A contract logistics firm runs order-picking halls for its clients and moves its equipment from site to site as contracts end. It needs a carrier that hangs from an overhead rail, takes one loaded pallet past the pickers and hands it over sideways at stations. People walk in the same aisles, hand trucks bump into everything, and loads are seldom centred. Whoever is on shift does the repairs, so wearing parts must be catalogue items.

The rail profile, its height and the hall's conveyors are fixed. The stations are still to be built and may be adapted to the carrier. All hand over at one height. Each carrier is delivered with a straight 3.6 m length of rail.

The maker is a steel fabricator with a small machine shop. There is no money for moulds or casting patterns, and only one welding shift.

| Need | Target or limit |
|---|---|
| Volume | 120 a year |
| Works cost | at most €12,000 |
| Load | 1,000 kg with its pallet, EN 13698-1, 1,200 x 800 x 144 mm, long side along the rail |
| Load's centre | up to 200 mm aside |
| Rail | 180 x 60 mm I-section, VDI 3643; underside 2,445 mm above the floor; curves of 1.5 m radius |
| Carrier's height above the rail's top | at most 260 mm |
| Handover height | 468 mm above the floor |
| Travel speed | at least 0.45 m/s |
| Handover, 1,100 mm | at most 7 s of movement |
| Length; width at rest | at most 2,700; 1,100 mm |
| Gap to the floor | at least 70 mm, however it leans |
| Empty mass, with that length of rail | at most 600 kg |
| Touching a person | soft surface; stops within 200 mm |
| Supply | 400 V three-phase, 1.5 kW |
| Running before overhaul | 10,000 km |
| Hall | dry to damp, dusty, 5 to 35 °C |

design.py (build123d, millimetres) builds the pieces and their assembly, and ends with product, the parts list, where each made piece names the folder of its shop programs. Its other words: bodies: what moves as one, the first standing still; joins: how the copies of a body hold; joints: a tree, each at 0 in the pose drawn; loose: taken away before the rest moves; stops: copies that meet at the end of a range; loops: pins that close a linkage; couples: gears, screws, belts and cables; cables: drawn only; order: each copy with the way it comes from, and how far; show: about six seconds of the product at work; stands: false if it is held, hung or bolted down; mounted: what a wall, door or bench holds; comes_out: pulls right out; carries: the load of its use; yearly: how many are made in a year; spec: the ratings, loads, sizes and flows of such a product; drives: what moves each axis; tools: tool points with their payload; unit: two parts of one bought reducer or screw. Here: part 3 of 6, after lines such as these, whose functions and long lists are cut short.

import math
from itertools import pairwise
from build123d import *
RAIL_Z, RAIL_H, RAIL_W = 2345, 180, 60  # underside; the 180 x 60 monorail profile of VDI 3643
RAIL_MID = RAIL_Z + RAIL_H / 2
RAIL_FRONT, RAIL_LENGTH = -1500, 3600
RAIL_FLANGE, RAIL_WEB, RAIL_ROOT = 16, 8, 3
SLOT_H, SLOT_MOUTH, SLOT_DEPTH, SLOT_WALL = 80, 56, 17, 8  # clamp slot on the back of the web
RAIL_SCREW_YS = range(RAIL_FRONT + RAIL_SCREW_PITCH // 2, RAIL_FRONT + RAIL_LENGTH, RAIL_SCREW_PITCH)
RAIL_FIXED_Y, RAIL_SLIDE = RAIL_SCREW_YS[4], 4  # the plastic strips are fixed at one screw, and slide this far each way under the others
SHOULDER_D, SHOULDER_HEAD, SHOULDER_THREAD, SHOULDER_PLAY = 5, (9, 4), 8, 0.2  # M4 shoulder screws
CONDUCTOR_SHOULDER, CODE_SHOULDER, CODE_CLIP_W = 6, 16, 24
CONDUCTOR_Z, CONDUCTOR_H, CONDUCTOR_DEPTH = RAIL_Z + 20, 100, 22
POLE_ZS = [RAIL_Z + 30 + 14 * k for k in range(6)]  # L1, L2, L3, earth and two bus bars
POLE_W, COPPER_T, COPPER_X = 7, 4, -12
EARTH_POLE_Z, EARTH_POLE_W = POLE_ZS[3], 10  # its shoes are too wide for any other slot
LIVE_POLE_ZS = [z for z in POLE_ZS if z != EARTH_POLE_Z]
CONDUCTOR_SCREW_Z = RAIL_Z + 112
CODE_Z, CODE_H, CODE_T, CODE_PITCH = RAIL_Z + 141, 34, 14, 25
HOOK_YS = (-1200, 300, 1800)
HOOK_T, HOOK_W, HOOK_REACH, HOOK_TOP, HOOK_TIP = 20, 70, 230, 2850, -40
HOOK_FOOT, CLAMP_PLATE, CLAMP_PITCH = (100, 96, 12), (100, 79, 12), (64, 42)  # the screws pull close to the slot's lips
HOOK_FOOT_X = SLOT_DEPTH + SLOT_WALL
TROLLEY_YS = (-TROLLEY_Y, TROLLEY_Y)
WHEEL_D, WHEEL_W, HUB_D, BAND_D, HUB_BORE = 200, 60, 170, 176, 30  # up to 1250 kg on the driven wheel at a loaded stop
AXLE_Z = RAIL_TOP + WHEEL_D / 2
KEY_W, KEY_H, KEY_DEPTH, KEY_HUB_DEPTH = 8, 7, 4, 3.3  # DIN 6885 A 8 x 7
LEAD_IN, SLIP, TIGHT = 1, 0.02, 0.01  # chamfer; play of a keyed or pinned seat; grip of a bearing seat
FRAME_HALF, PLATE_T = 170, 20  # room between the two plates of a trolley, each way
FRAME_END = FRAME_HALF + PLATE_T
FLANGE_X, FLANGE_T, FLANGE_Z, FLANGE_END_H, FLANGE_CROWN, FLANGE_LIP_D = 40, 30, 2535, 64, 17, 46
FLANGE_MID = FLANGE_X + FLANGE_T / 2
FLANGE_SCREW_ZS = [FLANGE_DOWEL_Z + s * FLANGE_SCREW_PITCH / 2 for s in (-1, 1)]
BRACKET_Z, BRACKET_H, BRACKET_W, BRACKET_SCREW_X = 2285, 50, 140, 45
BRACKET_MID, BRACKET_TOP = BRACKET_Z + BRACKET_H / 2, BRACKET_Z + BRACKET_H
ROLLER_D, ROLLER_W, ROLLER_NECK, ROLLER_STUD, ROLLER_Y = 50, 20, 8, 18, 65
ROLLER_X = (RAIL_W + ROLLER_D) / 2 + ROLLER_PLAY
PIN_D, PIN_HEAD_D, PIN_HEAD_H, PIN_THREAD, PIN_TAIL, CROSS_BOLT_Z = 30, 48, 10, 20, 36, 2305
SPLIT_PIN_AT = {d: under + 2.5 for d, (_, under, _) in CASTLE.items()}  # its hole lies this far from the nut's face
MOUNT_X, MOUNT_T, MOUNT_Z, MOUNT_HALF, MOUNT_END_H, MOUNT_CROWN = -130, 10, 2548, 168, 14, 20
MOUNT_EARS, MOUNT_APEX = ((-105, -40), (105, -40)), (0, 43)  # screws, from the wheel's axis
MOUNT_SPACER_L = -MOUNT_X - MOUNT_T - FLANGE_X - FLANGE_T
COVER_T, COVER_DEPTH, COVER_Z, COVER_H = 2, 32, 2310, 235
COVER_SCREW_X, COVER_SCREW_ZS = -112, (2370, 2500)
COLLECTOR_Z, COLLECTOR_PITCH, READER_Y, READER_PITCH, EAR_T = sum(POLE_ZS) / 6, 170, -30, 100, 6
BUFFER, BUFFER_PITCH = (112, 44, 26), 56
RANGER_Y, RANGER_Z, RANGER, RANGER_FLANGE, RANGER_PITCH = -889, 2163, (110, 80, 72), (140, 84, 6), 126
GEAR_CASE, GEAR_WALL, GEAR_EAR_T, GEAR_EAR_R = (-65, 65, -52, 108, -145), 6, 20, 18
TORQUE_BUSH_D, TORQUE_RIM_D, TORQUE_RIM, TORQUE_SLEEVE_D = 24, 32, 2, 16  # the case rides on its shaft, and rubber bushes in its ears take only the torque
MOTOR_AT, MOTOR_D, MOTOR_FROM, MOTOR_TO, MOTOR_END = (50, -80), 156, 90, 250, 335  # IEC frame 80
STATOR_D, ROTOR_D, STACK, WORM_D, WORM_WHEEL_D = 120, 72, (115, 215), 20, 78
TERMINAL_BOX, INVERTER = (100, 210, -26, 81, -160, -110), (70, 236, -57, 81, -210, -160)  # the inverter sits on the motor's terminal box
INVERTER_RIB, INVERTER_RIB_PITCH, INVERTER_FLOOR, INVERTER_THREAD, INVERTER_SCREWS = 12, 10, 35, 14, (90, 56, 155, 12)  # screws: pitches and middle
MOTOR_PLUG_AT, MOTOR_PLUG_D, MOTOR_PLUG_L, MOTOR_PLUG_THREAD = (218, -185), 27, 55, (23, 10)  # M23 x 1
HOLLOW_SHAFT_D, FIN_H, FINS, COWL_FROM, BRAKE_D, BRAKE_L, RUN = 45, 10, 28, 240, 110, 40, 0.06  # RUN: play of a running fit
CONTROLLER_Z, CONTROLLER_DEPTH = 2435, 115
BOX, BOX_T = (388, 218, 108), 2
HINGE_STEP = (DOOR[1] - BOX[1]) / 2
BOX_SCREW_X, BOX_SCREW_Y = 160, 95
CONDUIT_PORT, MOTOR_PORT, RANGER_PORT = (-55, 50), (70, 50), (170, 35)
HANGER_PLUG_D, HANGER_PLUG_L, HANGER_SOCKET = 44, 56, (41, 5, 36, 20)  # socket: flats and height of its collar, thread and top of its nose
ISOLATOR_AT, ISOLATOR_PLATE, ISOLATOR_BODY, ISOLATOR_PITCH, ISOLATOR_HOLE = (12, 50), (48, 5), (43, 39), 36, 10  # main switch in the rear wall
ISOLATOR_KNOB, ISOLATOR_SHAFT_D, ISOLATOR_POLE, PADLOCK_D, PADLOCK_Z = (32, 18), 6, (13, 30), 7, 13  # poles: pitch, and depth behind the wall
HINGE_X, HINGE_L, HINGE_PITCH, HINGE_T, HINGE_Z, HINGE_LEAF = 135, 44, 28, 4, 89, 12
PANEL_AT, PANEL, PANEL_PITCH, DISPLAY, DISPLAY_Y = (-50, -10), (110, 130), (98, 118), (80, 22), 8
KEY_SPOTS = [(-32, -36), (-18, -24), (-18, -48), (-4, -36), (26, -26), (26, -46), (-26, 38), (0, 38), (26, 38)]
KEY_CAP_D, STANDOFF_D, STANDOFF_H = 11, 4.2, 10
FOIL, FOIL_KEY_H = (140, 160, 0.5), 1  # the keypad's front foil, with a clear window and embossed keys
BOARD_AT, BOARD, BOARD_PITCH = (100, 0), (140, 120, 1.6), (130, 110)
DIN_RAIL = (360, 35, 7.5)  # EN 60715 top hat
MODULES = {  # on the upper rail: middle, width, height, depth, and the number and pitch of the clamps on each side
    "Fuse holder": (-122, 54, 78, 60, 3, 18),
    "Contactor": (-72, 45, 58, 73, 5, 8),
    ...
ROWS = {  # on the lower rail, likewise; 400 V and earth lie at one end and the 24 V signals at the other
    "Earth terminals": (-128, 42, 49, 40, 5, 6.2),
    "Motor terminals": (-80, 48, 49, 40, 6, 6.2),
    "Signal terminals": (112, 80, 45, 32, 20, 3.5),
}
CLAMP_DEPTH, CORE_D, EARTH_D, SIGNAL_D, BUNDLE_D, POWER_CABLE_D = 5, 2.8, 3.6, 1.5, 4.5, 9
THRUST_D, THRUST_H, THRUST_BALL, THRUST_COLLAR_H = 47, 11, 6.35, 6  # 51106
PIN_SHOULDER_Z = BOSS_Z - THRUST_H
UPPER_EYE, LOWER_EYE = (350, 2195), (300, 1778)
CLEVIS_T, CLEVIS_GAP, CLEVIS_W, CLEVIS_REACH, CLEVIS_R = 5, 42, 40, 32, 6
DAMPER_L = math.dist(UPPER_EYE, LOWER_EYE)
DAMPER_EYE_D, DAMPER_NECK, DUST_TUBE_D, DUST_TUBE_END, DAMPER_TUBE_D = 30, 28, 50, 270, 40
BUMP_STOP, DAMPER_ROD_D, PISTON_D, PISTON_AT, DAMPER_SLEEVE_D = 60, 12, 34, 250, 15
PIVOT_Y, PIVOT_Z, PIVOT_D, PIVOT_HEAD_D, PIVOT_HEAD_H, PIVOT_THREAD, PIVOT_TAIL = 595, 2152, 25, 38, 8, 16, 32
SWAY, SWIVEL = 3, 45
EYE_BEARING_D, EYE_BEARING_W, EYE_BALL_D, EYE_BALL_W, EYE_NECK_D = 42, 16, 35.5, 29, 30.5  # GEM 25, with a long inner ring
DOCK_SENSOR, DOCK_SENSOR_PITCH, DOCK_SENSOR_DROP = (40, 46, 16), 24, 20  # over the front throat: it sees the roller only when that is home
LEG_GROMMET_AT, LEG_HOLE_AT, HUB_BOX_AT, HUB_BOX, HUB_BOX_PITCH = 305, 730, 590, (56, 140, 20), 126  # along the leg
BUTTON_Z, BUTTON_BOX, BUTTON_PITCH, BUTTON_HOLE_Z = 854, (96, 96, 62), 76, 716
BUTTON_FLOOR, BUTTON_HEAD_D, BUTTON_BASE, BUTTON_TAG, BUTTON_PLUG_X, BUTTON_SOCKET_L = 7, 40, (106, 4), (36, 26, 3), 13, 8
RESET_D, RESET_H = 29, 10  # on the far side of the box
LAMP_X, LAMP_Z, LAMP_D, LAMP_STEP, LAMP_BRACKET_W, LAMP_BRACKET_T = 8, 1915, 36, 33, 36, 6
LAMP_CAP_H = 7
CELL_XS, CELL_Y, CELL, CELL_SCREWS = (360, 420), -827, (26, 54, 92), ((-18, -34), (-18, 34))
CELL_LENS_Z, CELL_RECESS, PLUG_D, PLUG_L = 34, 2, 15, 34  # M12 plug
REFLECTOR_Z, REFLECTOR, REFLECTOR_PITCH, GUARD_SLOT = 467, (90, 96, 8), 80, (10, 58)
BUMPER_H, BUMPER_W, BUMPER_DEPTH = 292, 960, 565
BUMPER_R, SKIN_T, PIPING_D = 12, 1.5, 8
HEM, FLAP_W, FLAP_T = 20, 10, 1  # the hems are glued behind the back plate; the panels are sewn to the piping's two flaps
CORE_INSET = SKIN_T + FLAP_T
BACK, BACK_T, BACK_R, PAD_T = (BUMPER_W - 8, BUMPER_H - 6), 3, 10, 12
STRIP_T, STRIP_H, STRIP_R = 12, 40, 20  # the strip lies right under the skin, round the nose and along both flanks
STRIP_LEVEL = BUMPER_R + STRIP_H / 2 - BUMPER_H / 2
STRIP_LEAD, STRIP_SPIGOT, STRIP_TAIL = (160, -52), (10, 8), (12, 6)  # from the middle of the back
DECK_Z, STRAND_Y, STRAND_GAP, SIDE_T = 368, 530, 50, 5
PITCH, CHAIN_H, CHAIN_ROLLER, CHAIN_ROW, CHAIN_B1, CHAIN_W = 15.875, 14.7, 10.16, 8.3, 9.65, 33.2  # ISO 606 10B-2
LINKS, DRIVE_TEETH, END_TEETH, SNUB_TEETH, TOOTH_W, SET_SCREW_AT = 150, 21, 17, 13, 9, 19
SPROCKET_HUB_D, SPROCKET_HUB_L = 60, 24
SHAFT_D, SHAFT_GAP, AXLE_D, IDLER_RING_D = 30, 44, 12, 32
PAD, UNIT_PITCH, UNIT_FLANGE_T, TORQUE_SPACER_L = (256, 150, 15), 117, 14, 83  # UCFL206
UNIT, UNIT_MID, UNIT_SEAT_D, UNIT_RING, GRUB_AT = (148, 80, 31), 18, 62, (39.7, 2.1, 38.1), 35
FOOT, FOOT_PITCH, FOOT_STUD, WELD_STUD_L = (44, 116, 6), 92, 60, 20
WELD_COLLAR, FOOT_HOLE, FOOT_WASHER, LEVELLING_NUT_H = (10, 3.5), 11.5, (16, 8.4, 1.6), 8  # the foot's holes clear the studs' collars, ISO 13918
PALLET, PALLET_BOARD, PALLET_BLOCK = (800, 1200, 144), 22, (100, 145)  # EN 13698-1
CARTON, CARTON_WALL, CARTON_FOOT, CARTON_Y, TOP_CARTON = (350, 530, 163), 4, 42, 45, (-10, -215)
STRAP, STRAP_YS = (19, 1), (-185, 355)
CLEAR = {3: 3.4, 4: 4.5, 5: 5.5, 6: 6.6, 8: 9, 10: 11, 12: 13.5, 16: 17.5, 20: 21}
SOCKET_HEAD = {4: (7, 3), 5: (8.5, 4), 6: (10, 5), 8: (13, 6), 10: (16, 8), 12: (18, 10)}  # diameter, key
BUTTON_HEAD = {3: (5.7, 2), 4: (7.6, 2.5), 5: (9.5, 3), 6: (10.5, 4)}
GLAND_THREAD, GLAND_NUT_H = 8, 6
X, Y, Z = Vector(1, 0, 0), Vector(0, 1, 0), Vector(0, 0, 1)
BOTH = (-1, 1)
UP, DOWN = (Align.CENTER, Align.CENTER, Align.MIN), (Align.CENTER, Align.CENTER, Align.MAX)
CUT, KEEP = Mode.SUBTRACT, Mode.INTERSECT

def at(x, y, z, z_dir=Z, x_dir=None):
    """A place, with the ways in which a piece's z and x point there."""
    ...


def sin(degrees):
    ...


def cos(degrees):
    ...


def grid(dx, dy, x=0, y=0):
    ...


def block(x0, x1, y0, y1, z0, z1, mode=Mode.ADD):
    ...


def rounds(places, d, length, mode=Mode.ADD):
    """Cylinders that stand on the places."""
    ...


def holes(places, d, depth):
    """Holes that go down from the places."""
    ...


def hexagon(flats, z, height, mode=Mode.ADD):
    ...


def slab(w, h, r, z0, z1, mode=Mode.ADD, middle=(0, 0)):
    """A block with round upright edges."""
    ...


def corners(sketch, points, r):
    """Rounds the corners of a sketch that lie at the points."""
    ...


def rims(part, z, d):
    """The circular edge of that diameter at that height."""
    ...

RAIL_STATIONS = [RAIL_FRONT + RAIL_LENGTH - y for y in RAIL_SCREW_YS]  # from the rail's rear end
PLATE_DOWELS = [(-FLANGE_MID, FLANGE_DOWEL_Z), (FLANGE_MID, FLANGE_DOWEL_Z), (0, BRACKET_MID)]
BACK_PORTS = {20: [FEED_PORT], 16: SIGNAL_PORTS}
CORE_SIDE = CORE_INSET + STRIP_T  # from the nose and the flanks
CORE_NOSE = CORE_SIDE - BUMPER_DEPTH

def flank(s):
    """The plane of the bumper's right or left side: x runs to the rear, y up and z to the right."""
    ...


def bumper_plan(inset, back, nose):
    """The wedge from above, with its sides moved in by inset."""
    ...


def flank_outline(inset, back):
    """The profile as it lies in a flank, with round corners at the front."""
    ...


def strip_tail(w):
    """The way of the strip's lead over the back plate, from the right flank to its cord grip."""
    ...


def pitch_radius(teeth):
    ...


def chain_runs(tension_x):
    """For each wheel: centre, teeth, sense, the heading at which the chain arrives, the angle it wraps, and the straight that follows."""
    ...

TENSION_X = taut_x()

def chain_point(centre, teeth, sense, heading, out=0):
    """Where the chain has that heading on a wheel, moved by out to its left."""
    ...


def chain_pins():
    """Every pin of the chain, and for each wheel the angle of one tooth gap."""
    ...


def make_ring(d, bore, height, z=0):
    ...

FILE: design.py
# ================================================================ bought: bearings, wheels and dampers
def make_thrust_washer(d, bore):
    """One race of the 51106, with its back on z = 0."""
    with BuildPart() as washer:
        add(make_ring(d, bore, (THRUST_H - 0.55 * THRUST_BALL) / 2))
        fillet(washer.edges().filter_by(GeomType.CIRCLE).group_by(Axis.Z)[0], 0.6)
        with Locations((0, 0, THRUST_H / 2 + 0.02 * (THRUST_BALL - 1))):
            Torus((THRUST_D + PIN_D) / 4, 0.52 * THRUST_BALL, mode=CUT)
    return washer.part


def make_thrust_balls():
    circle, web = (THRUST_D + PIN_D) / 2, 0.35 * THRUST_BALL
    with BuildPart() as cage:
        add(make_ring(circle + 1.16 * THRUST_BALL, circle - 1.16 * THRUST_BALL, web, -web / 2))
        with PolarLocations(circle / 2, 17):
            Sphere(THRUST_BALL / 2)
    return cage.part


def make_eye_ring():
    with BuildPart() as ring:
        Cylinder(EYE_BEARING_D / 2, EYE_BEARING_W)
        Sphere((EYE_BALL_D + RUN) / 2, mode=CUT)
    return ring.part


def make_eye_ball():
    with BuildPart() as ball:
        Sphere(EYE_BALL_D / 2)
        Cylinder(EYE_BALL_D, EYE_BALL_W, mode=KEEP)
        Cylinder(EYE_NECK_D / 2, EYE_BALL_W)
        Cylinder(PIVOT_D / 2, EYE_BALL_W, mode=CUT)
    return ball.part


def make_unit_housing():
    """With the insert's outer ring in it."""
    length, w, h = UNIT
    ear = (length - UNIT_PITCH) / 2
    lean = math.degrees(math.acos((w / 2 - ear) / (UNIT_PITCH / 2)))
    quarter = [(UNIT_PITCH / 2 + ear * cos(lean), ear * sin(lean)), (w / 2 * cos(lean), w / 2 * sin(lean))]
    upper = quarter + [(-x, y) for x, y in quarter[::-1]]
    ears = [(s * UNIT_PITCH / 2, 0, 0) for s in BOTH]
    with BuildPart() as housing:
        with BuildSketch():
            Polygon(*upper, *[(x, -y) for x, y in upper[::-1]], align=None)
            Circle(w / 2)
            with Locations(*ears):
                Circle(ear)
        extrude(amount=UNIT_FLANGE_T)
        Cone(w / 2 - 1, 0.46 * w, h, align=UP)
        rounds([at(0, 0, 23, -Y)], 7, w / 2 + 8)  # grease nipple
        holes([(0, 0, h)], UNIT_SEAT_D, 3.5)
        rounds([(0, 0, 0)], UNIT_SEAT_D, UNIT_MID - 9.5, CUT)
        holes([(0, 0, h)], UNIT_RING[0] + RUN, h)
        rounds(ears, 16, UNIT_FLANGE_T, CUT)
    return housing.part


GRUBS = [Rot(0, 0, turn) * at(SHAFT_D / 2, 0, GRUB_AT, X) for turn in (-60, 60)]


def make_unit_ring():
    d, z, length = UNIT_RING
    with BuildPart() as ring:
        add(make_ring(d, SHAFT_D, length, z))
        rounds([grub * Pos(0, 0, -1) for grub in GRUBS], 6, 8, CUT)
    return ring.part


def make_tyre():
    with BuildPart() as tyre:
        add(make_ring(WHEEL_D, BAND_D, WHEEL_W, -WHEEL_W / 2))
        chamfer(rims(tyre, WHEEL_W / 2, WHEEL_D) + rims(tyre, -WHEEL_W / 2, WHEEL_D), 3)
    return tyre.part


def make_roller_stud():
    top = ROLLER_NECK + ROLLER_W
    with BuildPart() as stud:
        rounds([(0, 0, -ROLLER_STUD)], 10, ROLLER_STUD)
        rounds([(0, 0, 0)], ROLLER_D / 2, ROLLER_NECK - RUN)
        rounds([(0, 0, 0)], ROLLER_W, top)
        rounds([(0, 0, top - 2)], ROLLER_D / 2, 2)
        hexagon(8, top, -6, CUT)
    return stud.part


def make_guide_roller():
    with BuildPart() as roller:
        add(make_ring(ROLLER_D, ROLLER_W + RUN, ROLLER_W, ROLLER_NECK))
        chamfer(rims(roller, ROLLER_NECK, ROLLER_D) + rims(roller, ROLLER_NECK + ROLLER_W, ROLLER_D), LEAD_IN)
        holes([(0, 0, ROLLER_NECK + ROLLER_W)], ROLLER_D / 2 + 1, 2 + RUN)
    return roller.part


def damper_length(sway):
    eye = (Vector(LOWER_EYE) - Vector(0, PIVOT_Z)).rotate(Axis.Z, sway) + Vector(0, PIVOT_Z)
    return (eye - Vector(UPPER_EYE)).length


DAMPER_STROKE = DAMPER_L - damper_length(SWAY)


def damper_eye(z):
    rounds([at(0, -DAMPER_NECK / 2, z, Y)], DAMPER_EYE_D, DAMPER_NECK)
    holes([at(0, CLEVIS_GAP / 2, z, Y)], DAMPER_SLEEVE_D + RUN, CLEVIS_GAP)


def make_damper_sleeve():
    """An eye turns on it, and the bolt clamps it in the clevis."""
    with BuildPart() as core:
        Cylinder(DAMPER_SLEEVE_D / 2 + 2, CLEVIS_GAP)
        add(make_ring(DAMPER_EYE_D, DAMPER_SLEEVE_D, DAMPER_NECK + 2 * RUN, -DAMPER_NECK / 2 - RUN), mode=CUT)
        Cylinder(10.1 / 2, CLEVIS_GAP, mode=CUT)
    return core.part


def make_damper_rod():
    """Upper eye, dust tube, bump stop, rod and piston; z runs from this eye to the other."""
    with BuildPart() as rod:
        rounds([(0, 0, DAMPER_NECK)], DUST_TUBE_D, DUST_TUBE_END - DAMPER_NECK)
        fillet(rims(rod, DAMPER_NECK, DUST_TUBE_D), 6)
        holes([(0, 0, DUST_TUBE_END)], DUST_TUBE_D - 4, DUST_TUBE_END - BUMP_STOP)
        rounds([(0, 0, 0)], DAMPER_ROD_D, PISTON_AT)
        rounds([(0, 0, PISTON_AT)], PISTON_D, 20)
        damper_eye(0)
    return rod.part


def make_damper_tube():
    top, bottom = BUMP_STOP + DAMPER_STROKE, DAMPER_L - DAMPER_NECK
    with BuildPart() as tube:
        rounds([(0, 0, top)], DAMPER_TUBE_D, bottom - top)
        fillet(rims(tube, bottom, DAMPER_TUBE_D), 6)
        rounds([(0, 0, bottom)], 20, DAMPER_NECK)
        damper_eye(DAMPER_L)
        rounds([(0, 0, top + 20)], PISTON_D + RUN, bottom - top - 30, CUT)
        rounds([(0, 0, top)], DAMPER_ROD_D + RUN, 20, CUT)
    return tube.part


def make_buffer():
    w, h, depth = BUFFER
    bolts = [(s * BUFFER_PITCH / 2, 0, depth) for s in BOTH]
    with BuildPart() as buffer:
        slab(w, h, h / 2 - 1, 0, depth)
        fillet(buffer.edges().group_by(Axis.Z)[-1], 6)
        holes(bolts, 20, depth - 10)
        holes(bolts, CLEAR[8], depth)
    return buffer.part


def make_levelling_foot():
    w, length, t = FOOT
    with BuildPart() as foot:
        slab(w, length, 8, 0, t)
        rounds([(0, 0, t)], 16, FOOT_STUD)
        holes([(0, s * FOOT_PITCH / 2, t) for s in BOTH], FOOT_HOLE, t)
    return foot.part


# ================================================================ bought: gearmotors
def along_motor(x):
    """A place on the motor's axis, with z toward the fan."""
    return at(x, *MOTOR_AT, X)


def make_gear_case():
    x0, x1, y0, y1, back = GEAR_CASE
    middle, wall = ((x0 + x1) / 2, (y0 + y1) / 2), GEAR_WALL
    with BuildPart() as case:
        slab(x1 - x0, y1 - y0, 16, back, 0, middle=middle)
        chamfer(case.edges().group_by(Axis.Z)[0], 4)
        rounds([along_motor(x1)], STATOR_D, MOTOR_FROM - x1)
        with BuildSketch():
            with Locations((0, MOUNT_EARS[0][1])):
                SlotCenterToCenter(2 * MOUNT_EARS[1][0], 2 * GEAR_EAR_R)
            Circle(-y0)
        extrude(amount=-GEAR_EAR_T)
        slab(x1 - x0 - 2 * wall, y1 - y0 - 2 * wall, 16 - wall, back + wall, -wall, CUT, middle)
        holes([(0, 0, 0)], HOLLOW_SHAFT_D + RUN, -back)
        holes([along_motor(MOTOR_FROM)], WORM_D + RUN, MOTOR_FROM - x0 - 2)
        holes([(x, y, 0) for x, y in MOUNT_EARS], TORQUE_BUSH_D, GEAR_EAR_T)
    return case.part


def make_torque_bush():
    with BuildPart() as bush:
        rounds([(0, 0, -GEAR_EAR_T)], TORQUE_BUSH_D, GEAR_EAR_T)
        rounds([(0, 0, 0), (0, 0, -GEAR_EAR_T - TORQUE_RIM)], TORQUE_RIM_D, TORQUE_RIM)
        holes([(0, 0, TORQUE_RIM)], TORQUE_SLEEVE_D, GEAR_EAR_T + 2 * TORQUE_RIM)
    return bush.part


def make_bush_sleeve():
    """The screw clamps it, and the rubber is bonded to it."""
    return make_ring(TORQUE_SLEEVE_D, 10.5, GEAR_EAR_T + 2 * TORQUE_RIM, -GEAR_EAR_T - TORQUE_RIM)


def make_worm_wheel(bore):
    """The hollow output shaft, with the wheel drawn as a plain disc."""
    back = GEAR_CASE[4]
    with BuildPart() as wheel:
        rounds([(0, 0, back)], HOLLOW_SHAFT_D, -back)
        rounds([(0, 0, back + GEAR_WALL + RUN)], HOLLOW_SHAFT_D + 6, -back - 2 * (GEAR_WALL + RUN))
        rounds([(0, 0, MOTOR_AT[1] - 12)], WORM_WHEEL_D, 24)
        holes([(0, 0, 0)], bore, -back)
        block(0, bore / 2 + KEY_HUB_DEPTH, -KEY_W / 2, KEY_W / 2, back, 0, CUT)
    return wheel.part


def make_motor_housing():
    x0, x1, y0, y1, z0, z1 = TERMINAL_BOX
    barrel = MOTOR_D - 2 * FIN_H
    with BuildPart() as housing:
        with BuildSketch(Plane(along_motor(MOTOR_FROM))):
            Circle(barrel / 2)
            with PolarLocations(barrel / 2, FINS):
                Rectangle(2 * FIN_H - 1, 3)
        extrude(amount=COWL_FROM - MOTOR_FROM)
        rounds([along_motor(COWL_FROM)], MOTOR_D - 3, MOTOR_TO - COWL_FROM)
        slab(x1 - x0, y1 - y0, 8, z0, z1, middle=((x0 + x1) / 2, (y0 + y1) / 2))
        rounds([(x, y, z0) for x, y in grid(*INVERTER_SCREWS)], 5, INVERTER_THREAD, CUT)
        holes([along_motor(COWL_FROM)], STATOR_D, COWL_FROM - MOTOR_FROM - 10)
        holes([along_motor(MOTOR_TO)], WORM_D + RUN, MOTOR_TO - MOTOR_FROM)
    return housing.part


MOTOR_SOCKET = at(MOTOR_PLUG_AT[0], INVERTER[2], MOTOR_PLUG_AT[1], -Y)


def make_inverter():
    """A cast housing with cooling ribs on its front and top, and a socket below; it lies as the gearmotor does."""
    x0, x1, y0, y1, z0, z1 = INVERTER
    w, h, middle = x1 - x0 - INVERTER_RIB, y1 - y0 - INVERTER_RIB, ((x0 + x1 + INVERTER_RIB) / 2, (y0 + y1 - INVERTER_RIB) / 2)
    screws = [at(x, y, z0, -Z) for x, y in grid(*INVERTER_SCREWS)]
    with BuildPart() as inverter:
        slab(w, h, 4, z0, z1, middle=middle)
        slab(x1 - x0, y1 - y0, 10, z0, z0 + 6, middle=((x0 + x1) / 2, (y0 + y1) / 2))
        with Locations((x0 + INVERTER_RIB, middle[1], z0)), GridLocations(0, INVERTER_RIB_PITCH, 1, h // INVERTER_RIB_PITCH):
            Box(2 * INVERTER_RIB, 3, z1 - z0, align=UP)
        with Locations((middle[0], y1 - INVERTER_RIB, z0)), GridLocations(INVERTER_RIB_PITCH, 0, w // INVERTER_RIB_PITCH, 1):
            Box(3, 2 * INVERTER_RIB, z1 - z0, align=UP)
        rounds([MOTOR_SOCKET], *MOTOR_PLUG_THREAD)
        holes(screws, SOCKET_HEAD[5][0] + 1.5, z1 - z0 - INVERTER_FLOOR)
        holes(screws, CLEAR[5], z1 - z0)
    return inverter.part


def make_motor_plug():
    with BuildPart() as plug:
        rounds([(0, 0, 1)], MOTOR_PLUG_D, 20)
        rounds([(0, 0, 1)], MOTOR_PLUG_D - 3, MOTOR_PLUG_L - 12)
        hexagon(MOTOR_PLUG_D - 7, MOTOR_PLUG_L, -11)
        rounds([(0, 0, 0)], *MOTOR_PLUG_THREAD, CUT)
    return plug.part

def make_stator():
    with BuildPart() as stator:
        rounds([along_motor(STACK[0])], STATOR_D, STACK[1] - STACK[0])
        rounds([along_motor(STACK[0] - 12)], STATOR_D - 14, STACK[1] - STACK[0] + 24)  # the winding's heads
        holes([along_motor(MOTOR_TO)], ROTOR_D + 0.6, MOTOR_TO - MOTOR_FROM)
    return stator.part


def make_rotor():
    """Worm, rotor and fan on one shaft."""
    tip, fan = GEAR_CASE[0] + 2 + RUN, MOTOR_TO + BRAKE_L + 8
    with BuildPart() as rotor:
        rounds([along_motor(tip)], WORM_D, fan + 22 - tip)
        rounds([along_motor(STACK[0])], ROTOR_D, STACK[1] - STACK[0])
        rounds([along_motor(COWL_FROM - 6)], WORM_D + 8, 6 - RUN)
        rounds([along_motor(fan)], STATOR_D + 10, 2)
        with Locations(along_motor(fan)), PolarLocations(STATOR_D / 3, 7):
            Box(STATOR_D / 3, 2, 22, align=UP)
    return rotor.part


def make_brake():
    with BuildPart() as brake:
        rounds([along_motor(MOTOR_TO)], BRAKE_D, BRAKE_L)
        holes([along_motor(MOTOR_TO + BRAKE_L)], WORM_D + 1, BRAKE_L)
    return brake.part


def make_cowl():
    with BuildPart() as cowl:
        rounds([along_motor(COWL_FROM)], MOTOR_D, MOTOR_END - COWL_FROM)
        chamfer(cowl.edges().group_by(Axis.X)[-1], 10)
        offset(amount=-1.5, openings=cowl.faces().sort_by(Axis.X)[0], kind=Kind.INTERSECTION)
        with Locations(along_motor(MOTOR_END)), GridLocations(0, 12, 1, 8):
            Box(MOTOR_D / 2 + 8, 6, 4, mode=CUT)
    return cowl.part


def make_clutch_lever():
    """Frees the wheel, so that a failed carrier can be pushed."""
    back, y = GEAR_CASE[4], GEAR_CASE[3] - 28
    with BuildPart() as lever:
        rounds([(0, y, back - 14)], 24, 14)
        rounds([at(0, y, back - 8, -X)], 8, 70)
        with Locations((-76, y, back - 8)):
            Sphere(8)
    return lever.part


# ================================================================ bought: chain drive
def sprocket_rim(teeth):
    """Two rows of teeth on a core; a tooth gap points along x."""
    r, seat, flare = pitch_radius(teeth), 0.505 * CHAIN_ROLLER, 30
    foot = Vector(r - seat * sin(flare), seat * cos(flare))
    mouth = foot + Vector(cos(flare), sin(flare)) * 0.65 * CHAIN_ROLLER
    with BuildPart() as rim:
        with BuildSketch(*[Plane.XY.offset(s * CHAIN_ROW) for s in BOTH]):
            Circle(r + 0.3 * CHAIN_ROLLER)
            with PolarLocations(r, teeth):
                Circle(seat, mode=CUT)
            with PolarLocations(0, teeth):
                Polygon((foot.X, -foot.Y), (mouth.X, -mouth.Y), mouth, foot, align=None, mode=CUT)
        extrude(amount=TOOTH_W / 2, both=True)
        Cylinder(r - CHAIN_H / 2 - 2, 2 * CHAIN_ROW)
    return rim.part


def make_drive_sprocket():
    with BuildPart() as sprocket:
        add(sprocket_rim(DRIVE_TEETH))
        rounds([(0, 0, 0)], SPROCKET_HUB_D, SPROCKET_HUB_L)
        Cylinder(SHAFT_D / 2, STRAND_GAP, mode=CUT)
        block(0, SHAFT_D / 2 + KEY_HUB_DEPTH, -KEY_W / 2, KEY_W / 2, -STRAND_GAP, STRAND_GAP, CUT)
        rounds([at(0, 0, SET_SCREW_AT, X)], 6, SPROCKET_HUB_D, CUT)
    return sprocket.part


def make_idler_sprocket(teeth):
    with BuildPart() as sprocket:
        add(sprocket_rim(teeth))
        Cylinder((IDLER_RING_D + RUN) / 2, STRAND_GAP, mode=CUT)
    return sprocket.part


def make_idler_sleeve():
    """The inner rings of an idler's bearings and their spacers, which the axle bolt clamps between the side plates."""
    with BuildPart() as ring:
        Cylinder(IDLER_RING_D / 2 + 2, STRAND_GAP)
        add(make_ring(STRAND_GAP, IDLER_RING_D, 2 * (CHAIN_ROW + RUN) + TOOTH_W, -CHAIN_ROW - RUN - TOOTH_W / 2), mode=CUT)
        Cylinder(AXLE_D / 2 + 0.05, STRAND_GAP, mode=CUT)
    return ring.part


def chain_face(out):
    """All that lies inside the chain's pitch line, moved outward by out."""
    arcs = [[chain_point(centre, teeth, sense, heading + sense * wrap * k / 2, out) for k in range(3)] for centre, teeth, sense, heading, wrap, _ in chain_runs(TENSION_X)]
    with BuildSketch() as face:
        with BuildLine():
            for arc, following in pairwise(arcs + arcs[:1]):
                ThreePointArc(*arc)
                Line(arc[-1], following[0])
        make_face()
    return face.sketch


def make_chain():
    pins, inside = chain_pins()[0], CHAIN_ROW + CHAIN_B1 / 2
    with BuildPart() as chain:  # the straight plates of each row are drawn as one band
        band = chain_face(CHAIN_H / 2) - chain_face(-CHAIN_H / 2)
        for z0, z1 in ((-CHAIN_W / 2, -inside), (CHAIN_B1 - inside, inside - CHAIN_B1), (inside, CHAIN_W / 2)):
            extrude(Pos(0, 0, z0) * band, amount=z1 - z0, dir=Z)
        with Locations(*pins):
            Cylinder(CHAIN_ROLLER / 2, 2 * inside)
    return chain.part


# ================================================================ bought: electrics
def screw_slots(face, level, width, depth):
    """Slots along the rail, cut from x = face toward the web; the fixed point's is a round hole."""
    with BuildSketch(Plane.ZY.offset(-face)) as slots:
        with Locations(*[(station, level) for station, y in zip(RAIL_STATIONS, RAIL_SCREW_YS) if y != RAIL_FIXED_Y]):
            SlotCenterToCenter(2 * RAIL_SLIDE, width)
        with Locations((RAIL_FRONT + RAIL_LENGTH - RAIL_FIXED_Y, level)):
            Circle(width / 2)
    extrude(slots.sketch, amount=-depth, mode=CUT)


def make_conductor_rail():
    """The insulating housing of the six bars; it lies as the rail does."""
    low, face, level = CONDUCTOR_Z - RAIL_MID, -RAIL_WEB / 2 - CONDUCTOR_DEPTH, CONDUCTOR_SCREW_Z - RAIL_MID
    with BuildPart() as housing:
        block(face, -RAIL_WEB / 2, low, low + CONDUCTOR_H, 0, RAIL_LENGTH)
        for z in POLE_ZS:
            block(face, COPPER_X + COPPER_T, z - RAIL_MID - POLE_W / 2, z - RAIL_MID + POLE_W / 2, 0, RAIL_LENGTH, CUT)
        block(face, COPPER_X, EARTH_POLE_Z - RAIL_MID - EARTH_POLE_W / 2, EARTH_POLE_Z - RAIL_MID + EARTH_POLE_W / 2, 0, RAIL_LENGTH, CUT)
        screw_slots(face, level, SHOULDER_HEAD[0] + 1, CONDUCTOR_DEPTH - CONDUCTOR_SHOULDER + SHOULDER_PLAY)
        screw_slots(face, level, SHOULDER_D + SHOULDER_PLAY, CONDUCTOR_DEPTH)
    return housing.part


def make_conductor_bar():
    with BuildPart() as bar:
        block(COPPER_X, COPPER_X + COPPER_T, -POLE_W / 2, POLE_W / 2, 0, RAIL_LENGTH)
    return bar.part


def make_code_strip():
    face, level = -RAIL_WEB / 2 - CODE_T, CODE_Z - RAIL_MID
    marks = [z for z in range(CODE_PITCH, RAIL_LENGTH, CODE_PITCH) if z not in RAIL_STATIONS]
    with BuildPart() as strip:
        block(face, -RAIL_WEB / 2, level - CODE_H / 2, level + CODE_H / 2, 0, RAIL_LENGTH)
        for width in (1, 2, 3):
            with Locations(*[(face, level, z) for z in marks if (z // CODE_PITCH) ** 2 % 7 % 3 == width - 1]):
                Box(2 * (CODE_T - 4), CODE_H - 12, 4 * width, mode=CUT)
        screw_slots(face, level, SHOULDER_D + SHOULDER_PLAY, CODE_T)
    return strip.part


def make_code_clip():
    """The strip slides under it; z = 0 is the rail's web."""
    top = CODE_SHOULDER - SHOULDER_PLAY
    with BuildPart() as clip:
        block(-CODE_CLIP_W / 2, CODE_CLIP_W / 2, -CODE_H / 2 - 2, CODE_H / 2 + 2, CODE_T / 2, top)
        block(-CODE_CLIP_W / 2, CODE_CLIP_W / 2, -CODE_H / 2 - 0.1, CODE_H / 2 + 0.1, 0, CODE_T, CUT)
        holes([(0, 0, top)], SHOULDER_D + SHOULDER_PLAY, top)
    return clip.part


SHOE, SHOE_TIP = (60, 5, 12), COPPER_X - MOUNT_X - COVER_T
EARTH_SHOE_W, EARTH_SHOE_XS, ARM_TRAIL = EARTH_POLE_W - 2, (-40, 40), (55, 20)  # how far an arm's foot lies from its shoe: live, earth


def make_collector():
    """A sprung arm for each live pole, and two for the earth; z points from the cover to the rail."""
    holder = SHOE_TIP - SHOE[2]
    arms = [(z, 0, -ARM_TRAIL[0]) for z in LIVE_POLE_ZS] + [(EARTH_POLE_Z, x, x - ARM_TRAIL[1]) for x in EARTH_SHOE_XS]
    with BuildPart() as collector:
        slab(COLLECTOR_PITCH + 20, 40, 6, 0, EAR_T)
        slab(COLLECTOR_PITCH - 30, POLE_ZS[-1] - POLE_ZS[0] + 14, 4, 0, 30)
        for z, x, foot in arms:
            with BuildSketch(Plane.XZ.offset(COLLECTOR_Z - z)):
                Polygon((foot - 10, 30), (foot + 10, 30), (x + 10, holder - 14), (x + 35, holder - 14), (x + 35, holder), (x - 35, holder), (x - 35, holder - 14), (x - 10, holder - 14), align=None)
            extrude(amount=SHOE[1] / 2, both=True)
        holes([(s * COLLECTOR_PITCH / 2, 0, EAR_T) for s in BOTH], CLEAR[5], EAR_T)
    return collector.part


def make_shoe(width):
    with BuildPart() as shoe:
        Box(SHOE[0], width, SHOE[2], align=DOWN)
        chamfer(shoe.edges().filter_by(Axis.Y).group_by(Axis.Z)[-1], 3)
    return shoe.part


def make_code_reader():
    with BuildPart() as reader:
        slab(READER_PITCH + 16, CODE_H - 4, 4, 0, EAR_T)
        slab(READER_PITCH - 20, CODE_H - 4, 4, 0, 85)
        slab(50, 16, 2, 84, 85, CUT)
        holes([(s * READER_PITCH / 2, 0, EAR_T) for s in BOTH], CLEAR[5], EAR_T)
    return reader.part


RANGER_WINDOW = (60, 22, 2)


def make_ranger():
    (w, h, depth), (length, width, t) = RANGER, RANGER_FLANGE
    lid_screws = grid(w - 18, h - 15)
    with BuildPart() as sensor:
        slab(w, h, 8, 0, t + depth)
        chamfer(sensor.edges().group_by(Axis.Z)[-1], 3)
        slab(w, h, 8, depth - 1, depth, CUT)  # the seam of its lid
        slab(w - 2, h - 2, 7, depth - 1, depth)
        holes([(x, y, t + depth) for x, y in lid_screws], 6.5, 2)
        rounds([(x, y, t + depth - 2) for x, y in lid_screws], 5.5, 1.6)
        holes([(x, y, t + depth) for x, y in lid_screws], 2.5, 1.6)
        slab(length, width, 5, 0, t)
        slab(w - 16, h - 24, 4, t + depth - 2, t + depth, CUT)
        rounds([at(0, h / 2, depth - 10, Y)], PLUG_D, 14)
        holes([(x, y, t) for x, y in grid(RANGER_PITCH, width - 16)], CLEAR[5], t)
    return sensor.part


def make_window(w, h, t):
    with BuildPart() as window:
        slab(w, h, 1.5, 0, t)
    return window.part


def make_din_rail():
    length, w, h = DIN_RAIL
    half = [(w / 2 - 4, 0), (w / 2 - 4, h - 1), (w / 2, h - 1), (w / 2, h), (w / 2 - 5, h), (w / 2 - 5, 1)]
    with BuildPart() as rail:
        with BuildSketch(Plane.YZ):
            Polygon(*half, *[(-y, z) for y, z in half[::-1]], align=None)
        extrude(amount=length / 2, both=True)
        holes([(s * BOX_SCREW_X, 0, 1) for s in BOTH], CLEAR[5], 1)
    return rail.part


def rail_clip(w):
    _, rail_w, rail_h = DIN_RAIL
    block(-w / 2, w / 2, -rail_w / 2, rail_w / 2, rail_h - 1, rail_h, CUT)
    block(-w / 2, w / 2, 0.8 - rail_w / 2, rail_w / 2 - 0.8, 0, rail_h, CUT)


def make_module(name):
    """Switchgear with a clip for the top hat rail, and a row of screw terminals on a step at its top and bottom."""
    _, w, h, depth, clamps, pitch = MODULES[name]
    with BuildPart() as module:
        block(-w / 2, w / 2, -h / 2, h / 2, 1, depth - 16)
        block(-w / 2, w / 2, 14 - h / 2, h / 2 - 14, depth - 16, depth)
        rail_clip(w)
        with Locations((0, 0, depth - 16)), GridLocations(pitch, h - 14, clamps, 2):
            Cylinder(2.5, 5, align=DOWN, mode=CUT)
    return module.part


def make_terminal_row(name):
    """Push-in terminals side by side between two end stops; each has a clamp at its top and bottom, entered from the front."""
    _, w, h, depth, count, pitch = ROWS[name]
    with BuildPart() as row:
        block(-w / 2, w / 2, -h / 2, h / 2, 1, depth)
        rail_clip(w)
        with Locations((0, 0, depth)):
            with GridLocations(pitch, h - 14, count, 2):
                Cylinder(0.35 * pitch, CLAMP_DEPTH, align=DOWN, mode=CUT)
            with GridLocations(pitch, 0, count + 1, 1):
                Box(0.4, h, 1, align=DOWN, mode=CUT)
    return row.part


ISOLATOR_SCREWS, ISOLATOR_THREAD = grid(ISOLATOR_PITCH, ISOLATOR_PITCH), 12


def make_isolator():
    """The switch behind the wall; z = 0 is the wall's outer face."""
    w, depth = ISOLATOR_BODY
    with BuildPart() as switch:
        slab(w, w, 3, -BOX_T - depth, -BOX_T)
        with Locations((0, 0, -ISOLATOR_POLE[1])), GridLocations(w, ISOLATOR_POLE[0], 2, 3):  # its terminals
            Box(6, 8, 7, mode=CUT)
        holes([(0, 0, -BOX_T)], ISOLATOR_SHAFT_D + 0.2, ISOLATOR_THREAD)
        holes([(x, y, -BOX_T) for x, y in ISOLATOR_SCREWS], 4, ISOLATOR_THREAD)
    return switch.part


def make_isolator_plate():
    """A padlock goes through its collar and the knob when the switch is off, from the door's side, where nothing stands in line."""
    (w, t), (d, h) = ISOLATOR_PLATE, ISOLATOR_KNOB
    with BuildPart() as plate:
        slab(w, w, 3, 0, t)
        rounds([(0, 0, t)], d + 6, h - 3)
        holes([(0, 0, t + h)], d + 0.4, h)
        holes([(0, 0, t)], ISOLATOR_SHAFT_D + RUN, t)
        holes([at(0, w / 2, PADLOCK_Z, Y)], PADLOCK_D, w)
        holes([(x, y, t) for x, y in ISOLATOR_SCREWS], BUTTON_HEAD[4][0] + 0.6, t / 2)
        holes([(x, y, t) for x, y in ISOLATOR_SCREWS], CLEAR[4], t)
    return plate.part


def make_isolator_knob():
    (d, h), t = ISOLATOR_KNOB, ISOLATOR_PLATE[1]
    with BuildPart() as knob:
        rounds([(0, 0, t + RUN)], d, h - 3)
        slab(d - 2, 9, 4, t + RUN, t + h + 10)
        rounds([(0, 0, -10)], ISOLATOR_SHAFT_D, t + 11)
        holes([at(d / 2, 0, PADLOCK_Z, X)], PADLOCK_D, d)
    return knob.part


def make_hanger_socket():
    """Its M32 shank goes through the wall; the plug's ring is screwed onto its nose."""
    flats, collar, d, top = HANGER_SOCKET
    with BuildPart() as socket:
        hexagon(flats, 0, collar)
        rounds([(0, 0, 0)], d, top)
        rounds([(0, 0, -GLAND_THREAD - 2)], 32, GLAND_THREAD + 2)
        holes([(0, 0, top)], d - 6, 8)
        block(d / 2 - 5, d / 2 - 2, -1.5, 1.5, top - 8, top)  # its key
    return socket.part


def make_hanger_plug():
    """It lies as its socket does; the conduit's fitting is screwed into its back."""
    _, collar, d, top = HANGER_SOCKET
    with BuildPart() as plug:
        rounds([(0, 0, collar + 3)], HANGER_PLUG_D, top)
        rounds([(0, 0, top)], HANGER_PLUG_D - 4, HANGER_PLUG_L - top)
        with PolarLocations(HANGER_PLUG_D / 2 + 1, 12):
            Cylinder(2.5, HANGER_PLUG_L, align=UP, mode=CUT)
        rounds([(0, 0, 0)], d, top, CUT)
        holes([(0, 0, HANGER_PLUG_L)], 32, GLAND_THREAD + 2)
    return plug.part


def make_switching_strip():
    """A chain of contacts that opens where it is dented. Its flat lead lies on the back plate, and leaves through a moulded cord grip."""
    outer = bumper_plan(CORE_INSET, -BACK_T, CORE_INSET - BUMPER_DEPTH)
    with BuildPart() as strip:
        with BuildSketch(Plane.XZ.offset(BACK_T)):
            Polygon(*strip_tail(STRIP_TAIL[0]), align=None)
        extrude(amount=STRIP_TAIL[1])
        block(BUMPER_W / 2 - STRIP_T, BUMPER_W, 0, -BUMPER_DEPTH, -BUMPER_H, BUMPER_H, CUT)
        with BuildSketch(Plane.XY.offset(STRIP_LEVEL)) as plan:
            Polygon(*outer, align=None)
            corners(plan, outer[2:], STRIP_R)
            Polygon(*bumper_plan(CORE_SIDE, 0, CORE_NOSE), align=None, mode=CUT)
        extrude(amount=STRIP_H / 2, both=True)
        rounds([at(STRIP_LEAD[0], -BACK_T, STRIP_LEAD[1], Y)], *STRIP_SPIGOT)
    return strip.part


def make_right_piping():
    """The bead of the seam round a side panel, with a flap under each of the two panels."""
    r, back = PIPING_D / 2, -2 * BACK_T
    line = flank(1).offset(-r) * flank_outline(r, back)
    path = Wire(line.edges().sort_by(Axis.Y)[:-1])
    with BuildPart() as piping:
        with BuildSketch(Plane(path @ 0, z_dir=path % 0)):
            Circle(r)
        sweep(path=path)
        with BuildSketch(flank(1).offset(-SKIN_T)):
            add(flank_outline(r, back - 1))
            add(flank_outline(PIPING_D + FLAP_W, 0), mode=CUT)
        extrude(amount=-FLAP_T)
        with BuildSketch(Pos(-r, 0, 0) * flank(1).location):
            add(flank_outline(SKIN_T, back - 1))
            add(flank_outline(CORE_INSET, 0), mode=CUT)
        extrude(amount=r + FLAP_W, dir=-X)
    return piping.part


def make_left_piping():
    with BuildPart() as piping:
        add(mirror(make_right_piping(), Plane.YZ, mode=Mode.PRIVATE))
    return piping.part


def make_operator_panel():
    """Keys on a board; z = 0 lies on the standoffs."""
    with BuildPart() as panel:
        Box(*PANEL, BOARD[2], align=DOWN)
        rounds([(x, y, 0) for x, y in KEY_SPOTS], KEY_CAP_D, STANDOFF_H + FOIL_KEY_H)
        holes([(x, y, 0) for x, y in grid(*PANEL_PITCH)], 3.2, BOARD[2])
    return panel.part


def make_keypad_foil():
    """Glued on the door all round, it seals the holes of keys, display and standoffs."""
    w, h, t = FOIL
    with BuildPart() as foil:
        slab(w, h, 5, 0, t)
        rounds([(x, y, t) for x, y in KEY_SPOTS], KEY_CAP_D + 2, FOIL_KEY_H)
        rounds([(x, y, 0) for x, y in KEY_SPOTS], KEY_CAP_D + 2 - 2 * t, FOIL_KEY_H, CUT)
    return foil.part


def make_door_hinge():
    """Shut; z = 0 lies on the box, and the +y leaf on the door's rim."""
    step = HINGE_STEP
    with BuildPart() as hinge:
        block(-HINGE_L / 2, HINGE_L / 2, -HINGE_T, 0, 0, step + HINGE_T)
        block(-HINGE_L / 2, HINGE_L / 2, -HINGE_LEAF - 7, 0, 0, HINGE_T)
        block(-HINGE_L / 2, HINGE_L / 2, 0, HINGE_LEAF + 7, step, step + HINGE_T)
        rounds([at(-HINGE_L / 2, 0, step + HINGE_T, X)], 2 * HINGE_T, HINGE_L)
        holes([(x, y, step + HINGE_T) for x, y in grid(HINGE_PITCH, 2 * HINGE_LEAF)], CLEAR[3], step + HINGE_T)
    return hinge.part


def make_lamp_base():
    with BuildPart() as base:
        rounds([(0, 0, 0)], LAMP_D, LAMP_STEP)
        rounds([(0, 0, -10)], 16, 10)
        rounds([(0, 0, -10)], 9, 20, CUT)
    return base.part


def make_lamp_tier():
    with BuildPart() as tier:
        rounds([(0, 0, 0)], LAMP_D, LAMP_STEP)
        chamfer(tier.edges().filter_by(GeomType.CIRCLE), 1.5)
    return tier.part


def make_lamp_cap():
    with BuildPart() as cap:
        rounds([(0, 0, 0)], LAMP_D - 2, LAMP_CAP_H)
        fillet(rims(cap, LAMP_CAP_H, LAMP_D - 2), 4)
    return cap.part


BUTTON_SOCKETS = [at(s * BUTTON_PLUG_X, -BUTTON_BOX[1] / 2, BUTTON_BOX[2] / 3, -Y) for s in BOTH]


def make_button_box():
    (w, h, depth), (base, base_t), (tag_w, tag_h, tag_t) = BUTTON_BOX, BUTTON_BASE, BUTTON_TAG
    screws = [(x, y, depth) for x, y in grid(BUTTON_PITCH, BUTTON_PITCH)]
    with BuildPart() as box:
        slab(w, h, 6, 0, depth)
        fillet(box.edges().group_by(Axis.Z)[-1], 2)
        slab(w + 2, h + 2, 7, depth - 20, depth - 17)  # the seam of its lid
        slab(base, base, 4, 0, base_t)
        slab(tag_w, 2 * tag_h, 3, depth / 3, depth / 3 + tag_t, middle=(0, h / 2))  # the holder for its name tag
        rounds(BUTTON_SOCKETS, PLUG_D - 3, BUTTON_SOCKET_L)
        holes(screws, 9, depth - BUTTON_FLOOR)
        holes(screws, CLEAR[4], depth)
    return box.part


def make_mushroom():
    with BuildPart() as button:
        rounds([(0, 0, 18)], BUTTON_HEAD_D, 14)
        fillet(rims(button, 32, BUTTON_HEAD_D), 8)
        rounds([(0, 0, 0)], 29, 18)
    return button.part


def make_reset_button():
    with BuildPart() as button:
        rounds([(0, 0, 0)], RESET_D, RESET_H)
        chamfer(rims(button, RESET_H, RESET_D), 1)
        holes([(0, 0, RESET_H)], RESET_D - 6, 1)
    return button.part


def make_dock_sensor():
    """Its lower face senses; the origin lies between its screws."""
    (w, h, t), low = DOCK_SENSOR, -DOCK_SENSOR_DROP
    with BuildPart() as sensor:
        slab(w, h, 3, 0, t, middle=(0, low + h / 2))
        rounds([at(0, low + h, t / 2, Y)], 9, 8)
        holes([(s * DOCK_SENSOR_PITCH / 2, 0, t) for s in BOTH], CLEAR[4], t)
    return sensor.part


def make_photocell():
    w, depth, h = CELL
    with BuildPart() as cell:
        Box(w, depth, h)
        chamfer(cell.edges().filter_by(Axis.X), 3)
        holes([at(0, depth / 2, CELL_LENS_Z, Y)], w - 8, 1)
        holes([at(w / 2, u, v, X) for u, v in CELL_SCREWS], CLEAR[4], w)
        holes([at(w / 2, u, v, X) for u, v in CELL_SCREWS], SOCKET_HEAD[4][0] + 1, CELL_RECESS)
    return cell.part


def make_plug():
    with BuildPart() as plug:
        rounds([(0, 0, 0)], PLUG_D, PLUG_L / 2)
        with Locations((0, 0, PLUG_L / 2)):
            Cone(PLUG_D / 2 - 1, 4, PLUG_L / 2, align=UP)
    return plug.part


def make_reflector():
    w, h, t = REFLECTOR
    with BuildPart() as reflector:
        slab(w, h, 5, 0, t)
        holes([(0, s * REFLECTOR_PITCH / 2, t) for s in BOTH], 5, t)
    return reflector.part


HUB_PORTS = [(x, y) for y in (-42, -14, 14, 42) for x in (-15, 15)]


def make_distributor():
    w, h, t = HUB_BOX
    with BuildPart() as box:
        slab(w, h, 6, 0, t)
        rounds([(x, y, t) for x, y in HUB_PORTS], PLUG_D, 12)
        holes([(0, s * HUB_BOX_PITCH / 2, t) for s in BOTH], CLEAR[4], t)
    return box.part


# ================================================================ the load
def make_pallet():
    (w, length, h), t, (narrow, wide) = PALLET, PALLET_BOARD, PALLET_BLOCK
    runners = [((narrow - w) / 2, narrow), (0, wide), ((w - narrow) / 2, narrow)]
    rows = [s * (length - wide) / 2 for s in (-1, 0, 1)]
    with BuildPart() as pallet:
        for x, board in runners:
            block(x - board / 2, x + board / 2, -length / 2, length / 2, 0, t)
            with Locations(*[(x, y, t) for y in rows]):
                Box(board, wide, h - 3 * t, align=UP)
        with Locations(*[(0, y, h - 2 * t) for y in rows]):
            Box(w, wide, t, align=UP)
        for k in range(-2, 3):
            with Locations((k * (w - wide) / 4, 0, h - t)):
                Box(narrow if k % 2 else wide, length, t, align=UP)
    return pallet.part


def make_batten():
    with BuildPart() as batten:
        Box(2 * CARTON[0], PALLET_BLOCK[0], CARTON_FOOT, align=UP)
    return batten.part


def make_carton():
    with BuildPart() as carton:
        Box(*CARTON, align=UP)
        chamfer(carton.edges(), CARTON_WALL)
        with Locations((0, 0, CARTON_WALL)):  # drawn without its goods
            Box(*[size - 2 * CARTON_WALL for size in CARTON], align=UP, mode=CUT)
    return carton.part


def make_strap(over_top):
    """Round the pallet's top boards and the cartons; z = 0 is the pallet's top."""
    w, _, h = CARTON
    stack, x = CARTON_FOOT + 2 * h, TOP_CARTON[0]
    crown = [(x + w / 2, stack + h), (x - w / 2, stack + h)] if over_top else []
    with BuildPart() as strap:
        with BuildSketch(Plane.XZ):
            inner = Polygon((-PALLET[0] / 2, -PALLET_BOARD), (PALLET[0] / 2, -PALLET_BOARD), (PALLET[0] / 2, 0), (w, stack), *crown, (-w, stack), (-PALLET[0] / 2, 0), align=None)
            offset(amount=STRAP[1], kind=Kind.INTERSECTION)
            add(inner, mode=CUT)
        extrude(amount=STRAP[0] / 2, both=True)
    return strap.part


# ================================================================ where the copies go
def across(x, y, z):
    """Upright across the rail: the piece's x to the right, its y up and its z forward."""
    return at(x, y, z, -Y, X)


def sideways(s, x, y, z):
    """Upright along the rail: the piece's z to the right if s is 1, to the left if it is -1, and its y up."""
    return at(x, y, z, s * X, s * Y)


def on(place, *spots):
    return [place * (spot if isinstance(spot, Location) else Pos(*spot)) for spot in spots]


FLIP = Rot(180, 0, 0)
RAIL_PLACE = across(0, RAIL_FRONT + RAIL_LENGTH, RAIL_MID)
CODE_CLIPS = [sideways(-1, -RAIL_WEB / 2, y, CODE_Z) for y in RAIL_SCREW_YS]
TRACK = {
    "Rail": [RAIL_PLACE],
    "Rail hook": [across(0, y + HOOK_T / 2, RAIL_MID) for y in HOOK_YS],
    "Hook foot": [sideways(1, HOOK_FOOT_X, y, RAIL_MID) for y in HOOK_YS],
    "Clamp plate": [sideways(1, SLOT_DEPTH - CLAMP_PLATE[2], y, RAIL_MID) for y in HOOK_YS],
    "Hook screw": [at(HOOK_FOOT_X + HOOK_FOOT[2], y, z, X) for hook in HOOK_YS for y, z in grid(*CLAMP_PITCH, hook, RAIL_MID)],
    "Conductor rail": [RAIL_PLACE],
    "Conductor bar": on(RAIL_PLACE, *[(0, z - RAIL_MID) for z in POLE_ZS]),
    "Code strip": [RAIL_PLACE],
    "Rail screw": [at(-RAIL_WEB / 2, y, CONDUCTOR_SCREW_Z, -X) for y in RAIL_SCREW_YS],
    "Code clip": CODE_CLIPS,
    "Code clip screw": CODE_CLIPS,
}

AXLE = sideways(1, 0, 0, AXLE_Z)
ROLLERS = [at(x, y, z, way) for z, way in ((BRACKET_TOP, Z), (FLANGE_Z, -Z)) for x, y in grid(2 * ROLLER_X, 2 * ROLLER_Y)]
MOUNT = sideways(-1, MOUNT_X, 0, AXLE_Z)  # the gear mount's outer face
COVER = sideways(1, MOUNT_X, 0, COVER_Z + COVER_H / 2)
TROLLEY = {  # the same on both trolleys, from the swivel
    "Trolley plate": [across(0, y, RAIL_Z) for y in (-FRAME_HALF, FRAME_END)],
    "Bearing flange": [sideways(-s, s * FLANGE_X, 0, AXLE_Z) for s in BOTH],
    "Wheel bearing outer ring": [at(s * FLANGE_X, 0, AXLE_Z, s * X) for s in BOTH],
    "Lower bracket": [Pos(0, 0, BRACKET_TOP)],
    "Dowel": [at(x, s * FRAME_END, z, -s * Y) for s in BOTH for x, z in PLATE_DOWELS],
    "Flange screw": [at(k * FLANGE_MID, s * FRAME_END, z, s * Y) for s in BOTH for k in BOTH for z in FLANGE_SCREW_ZS],
    "Bracket screw": [at(k * BRACKET_SCREW_X, s * FRAME_END, BRACKET_MID, s * Y) for s in BOTH for k in BOTH],
    "Roller stud": ROLLERS,
    "Suspension pin": [Pos(0, 0, BRACKET_TOP - PIN_HEAD_H)],
    "Cross bolt": [at(BRACKET_W / 2, 0, CROSS_BOLT_Z, X)],
    "Cross bolt nut": [at(-BRACKET_W / 2, 0, CROSS_BOLT_Z, -X)],
    "Thrust shaft washer": [Pos(0, 0, PIN_SHOULDER_Z)],
    "Thrust collar": [at(0, 0, PIN_SHOULDER_Z, -Z)],
    "Swivel nut": [at(0, 0, PIN_SHOULDER_Z - THRUST_COLLAR_H, -Z, Y)],
    "Split pin": [at(0, 0, PIN_SHOULDER_Z - THRUST_COLLAR_H - SPLIT_PIN_AT[PIN_THREAD], X)],
    "Gear mount": on(MOUNT, (0, 0, -MOUNT_T)),
    "Mount spacer": on(MOUNT, *[(x, y, -MOUNT_T - MOUNT_SPACER_L) for x, y in (*MOUNT_EARS, MOUNT_APEX)]),
    "Apex screw": on(MOUNT, MOUNT_APEX),
    "Cover screw": [at(COVER_SCREW_X, s * (FRAME_END + COVER_T), z, s * Y) for s in BOTH for z in COVER_SCREW_ZS],
}
WHEEL = {
    "Wheel hub": [AXLE],
    "Wheel band": [AXLE],
    "Wheel tyre": [AXLE],
    "Wheel key": on(AXLE, at(HUB_BORE / 2 - KEY_DEPTH, 0, 0, X, Z)),
    "Wheel spacer": [at(-WHEEL_W / 2, 0, AXLE_Z, -X)],
    "Wheel bearing inner ring": TROLLEY["Wheel bearing outer ring"],
}
FRONT, REAR = [Pos(0, y) for y in TROLLEY_YS]


def gearmotor(name, place):
    """The pieces of a gearmotor that stand still."""
    return {f"{name} {part}": [place] for part in ("gear case", "motor housing", "stator", "brake", "cowl")} | {f"{name} {part}": on(place, *MOUNT_EARS) for part in ("torque bush", "bush sleeve")}


def inverter(name, place):
    screws = [at(x, y, INVERTER[5] - INVERTER_FLOOR, -Z) for x, y in grid(*INVERTER_SCREWS)]
    return {f"{name} inverter": [place], f"{name} inverter screw": on(place, *screws), f"{name} motor plug": on(place, MOTOR_SOCKET)}


TRAVEL_GEAR = FRONT * sideways(1, MOUNT_X - TORQUE_RIM, 0, AXLE_Z)
INSIDE_COVER = MOUNT_X + COVER_T
CONTROLLER = FRONT * sideways(-1, MOUNT_X, 0, CONTROLLER_Z)

DOOR_PLACE = CONTROLLER * at(0, 0, CONTROLLER_DEPTH, -Z, -X)
BOARD_LEVEL = CONTROLLER_DEPTH - STANDOFF_H
PORTS = {32: at(-BOX[0] / 2, *CONDUIT_PORT, -X), 20: at(-BOX[0] / 2, *MOTOR_PORT, -X), 16: at(RANGER_PORT[0], -BOX[1] / 2, RANGER_PORT[1], -Y)}
BACK_GLANDS = {d: on(CONTROLLER, *[at(x, y, 0, -Z) for x, y in ports]) for d, ports in BACK_PORTS.items()}
HINGES = on(CONTROLLER, *[at(s * HINGE_X, -BOX[1] / 2, HINGE_Z, -Y, X) for s in BOTH])
ISOLATOR = CONTROLLER * at(-BOX[0] / 2, *ISOLATOR_AT, -X)
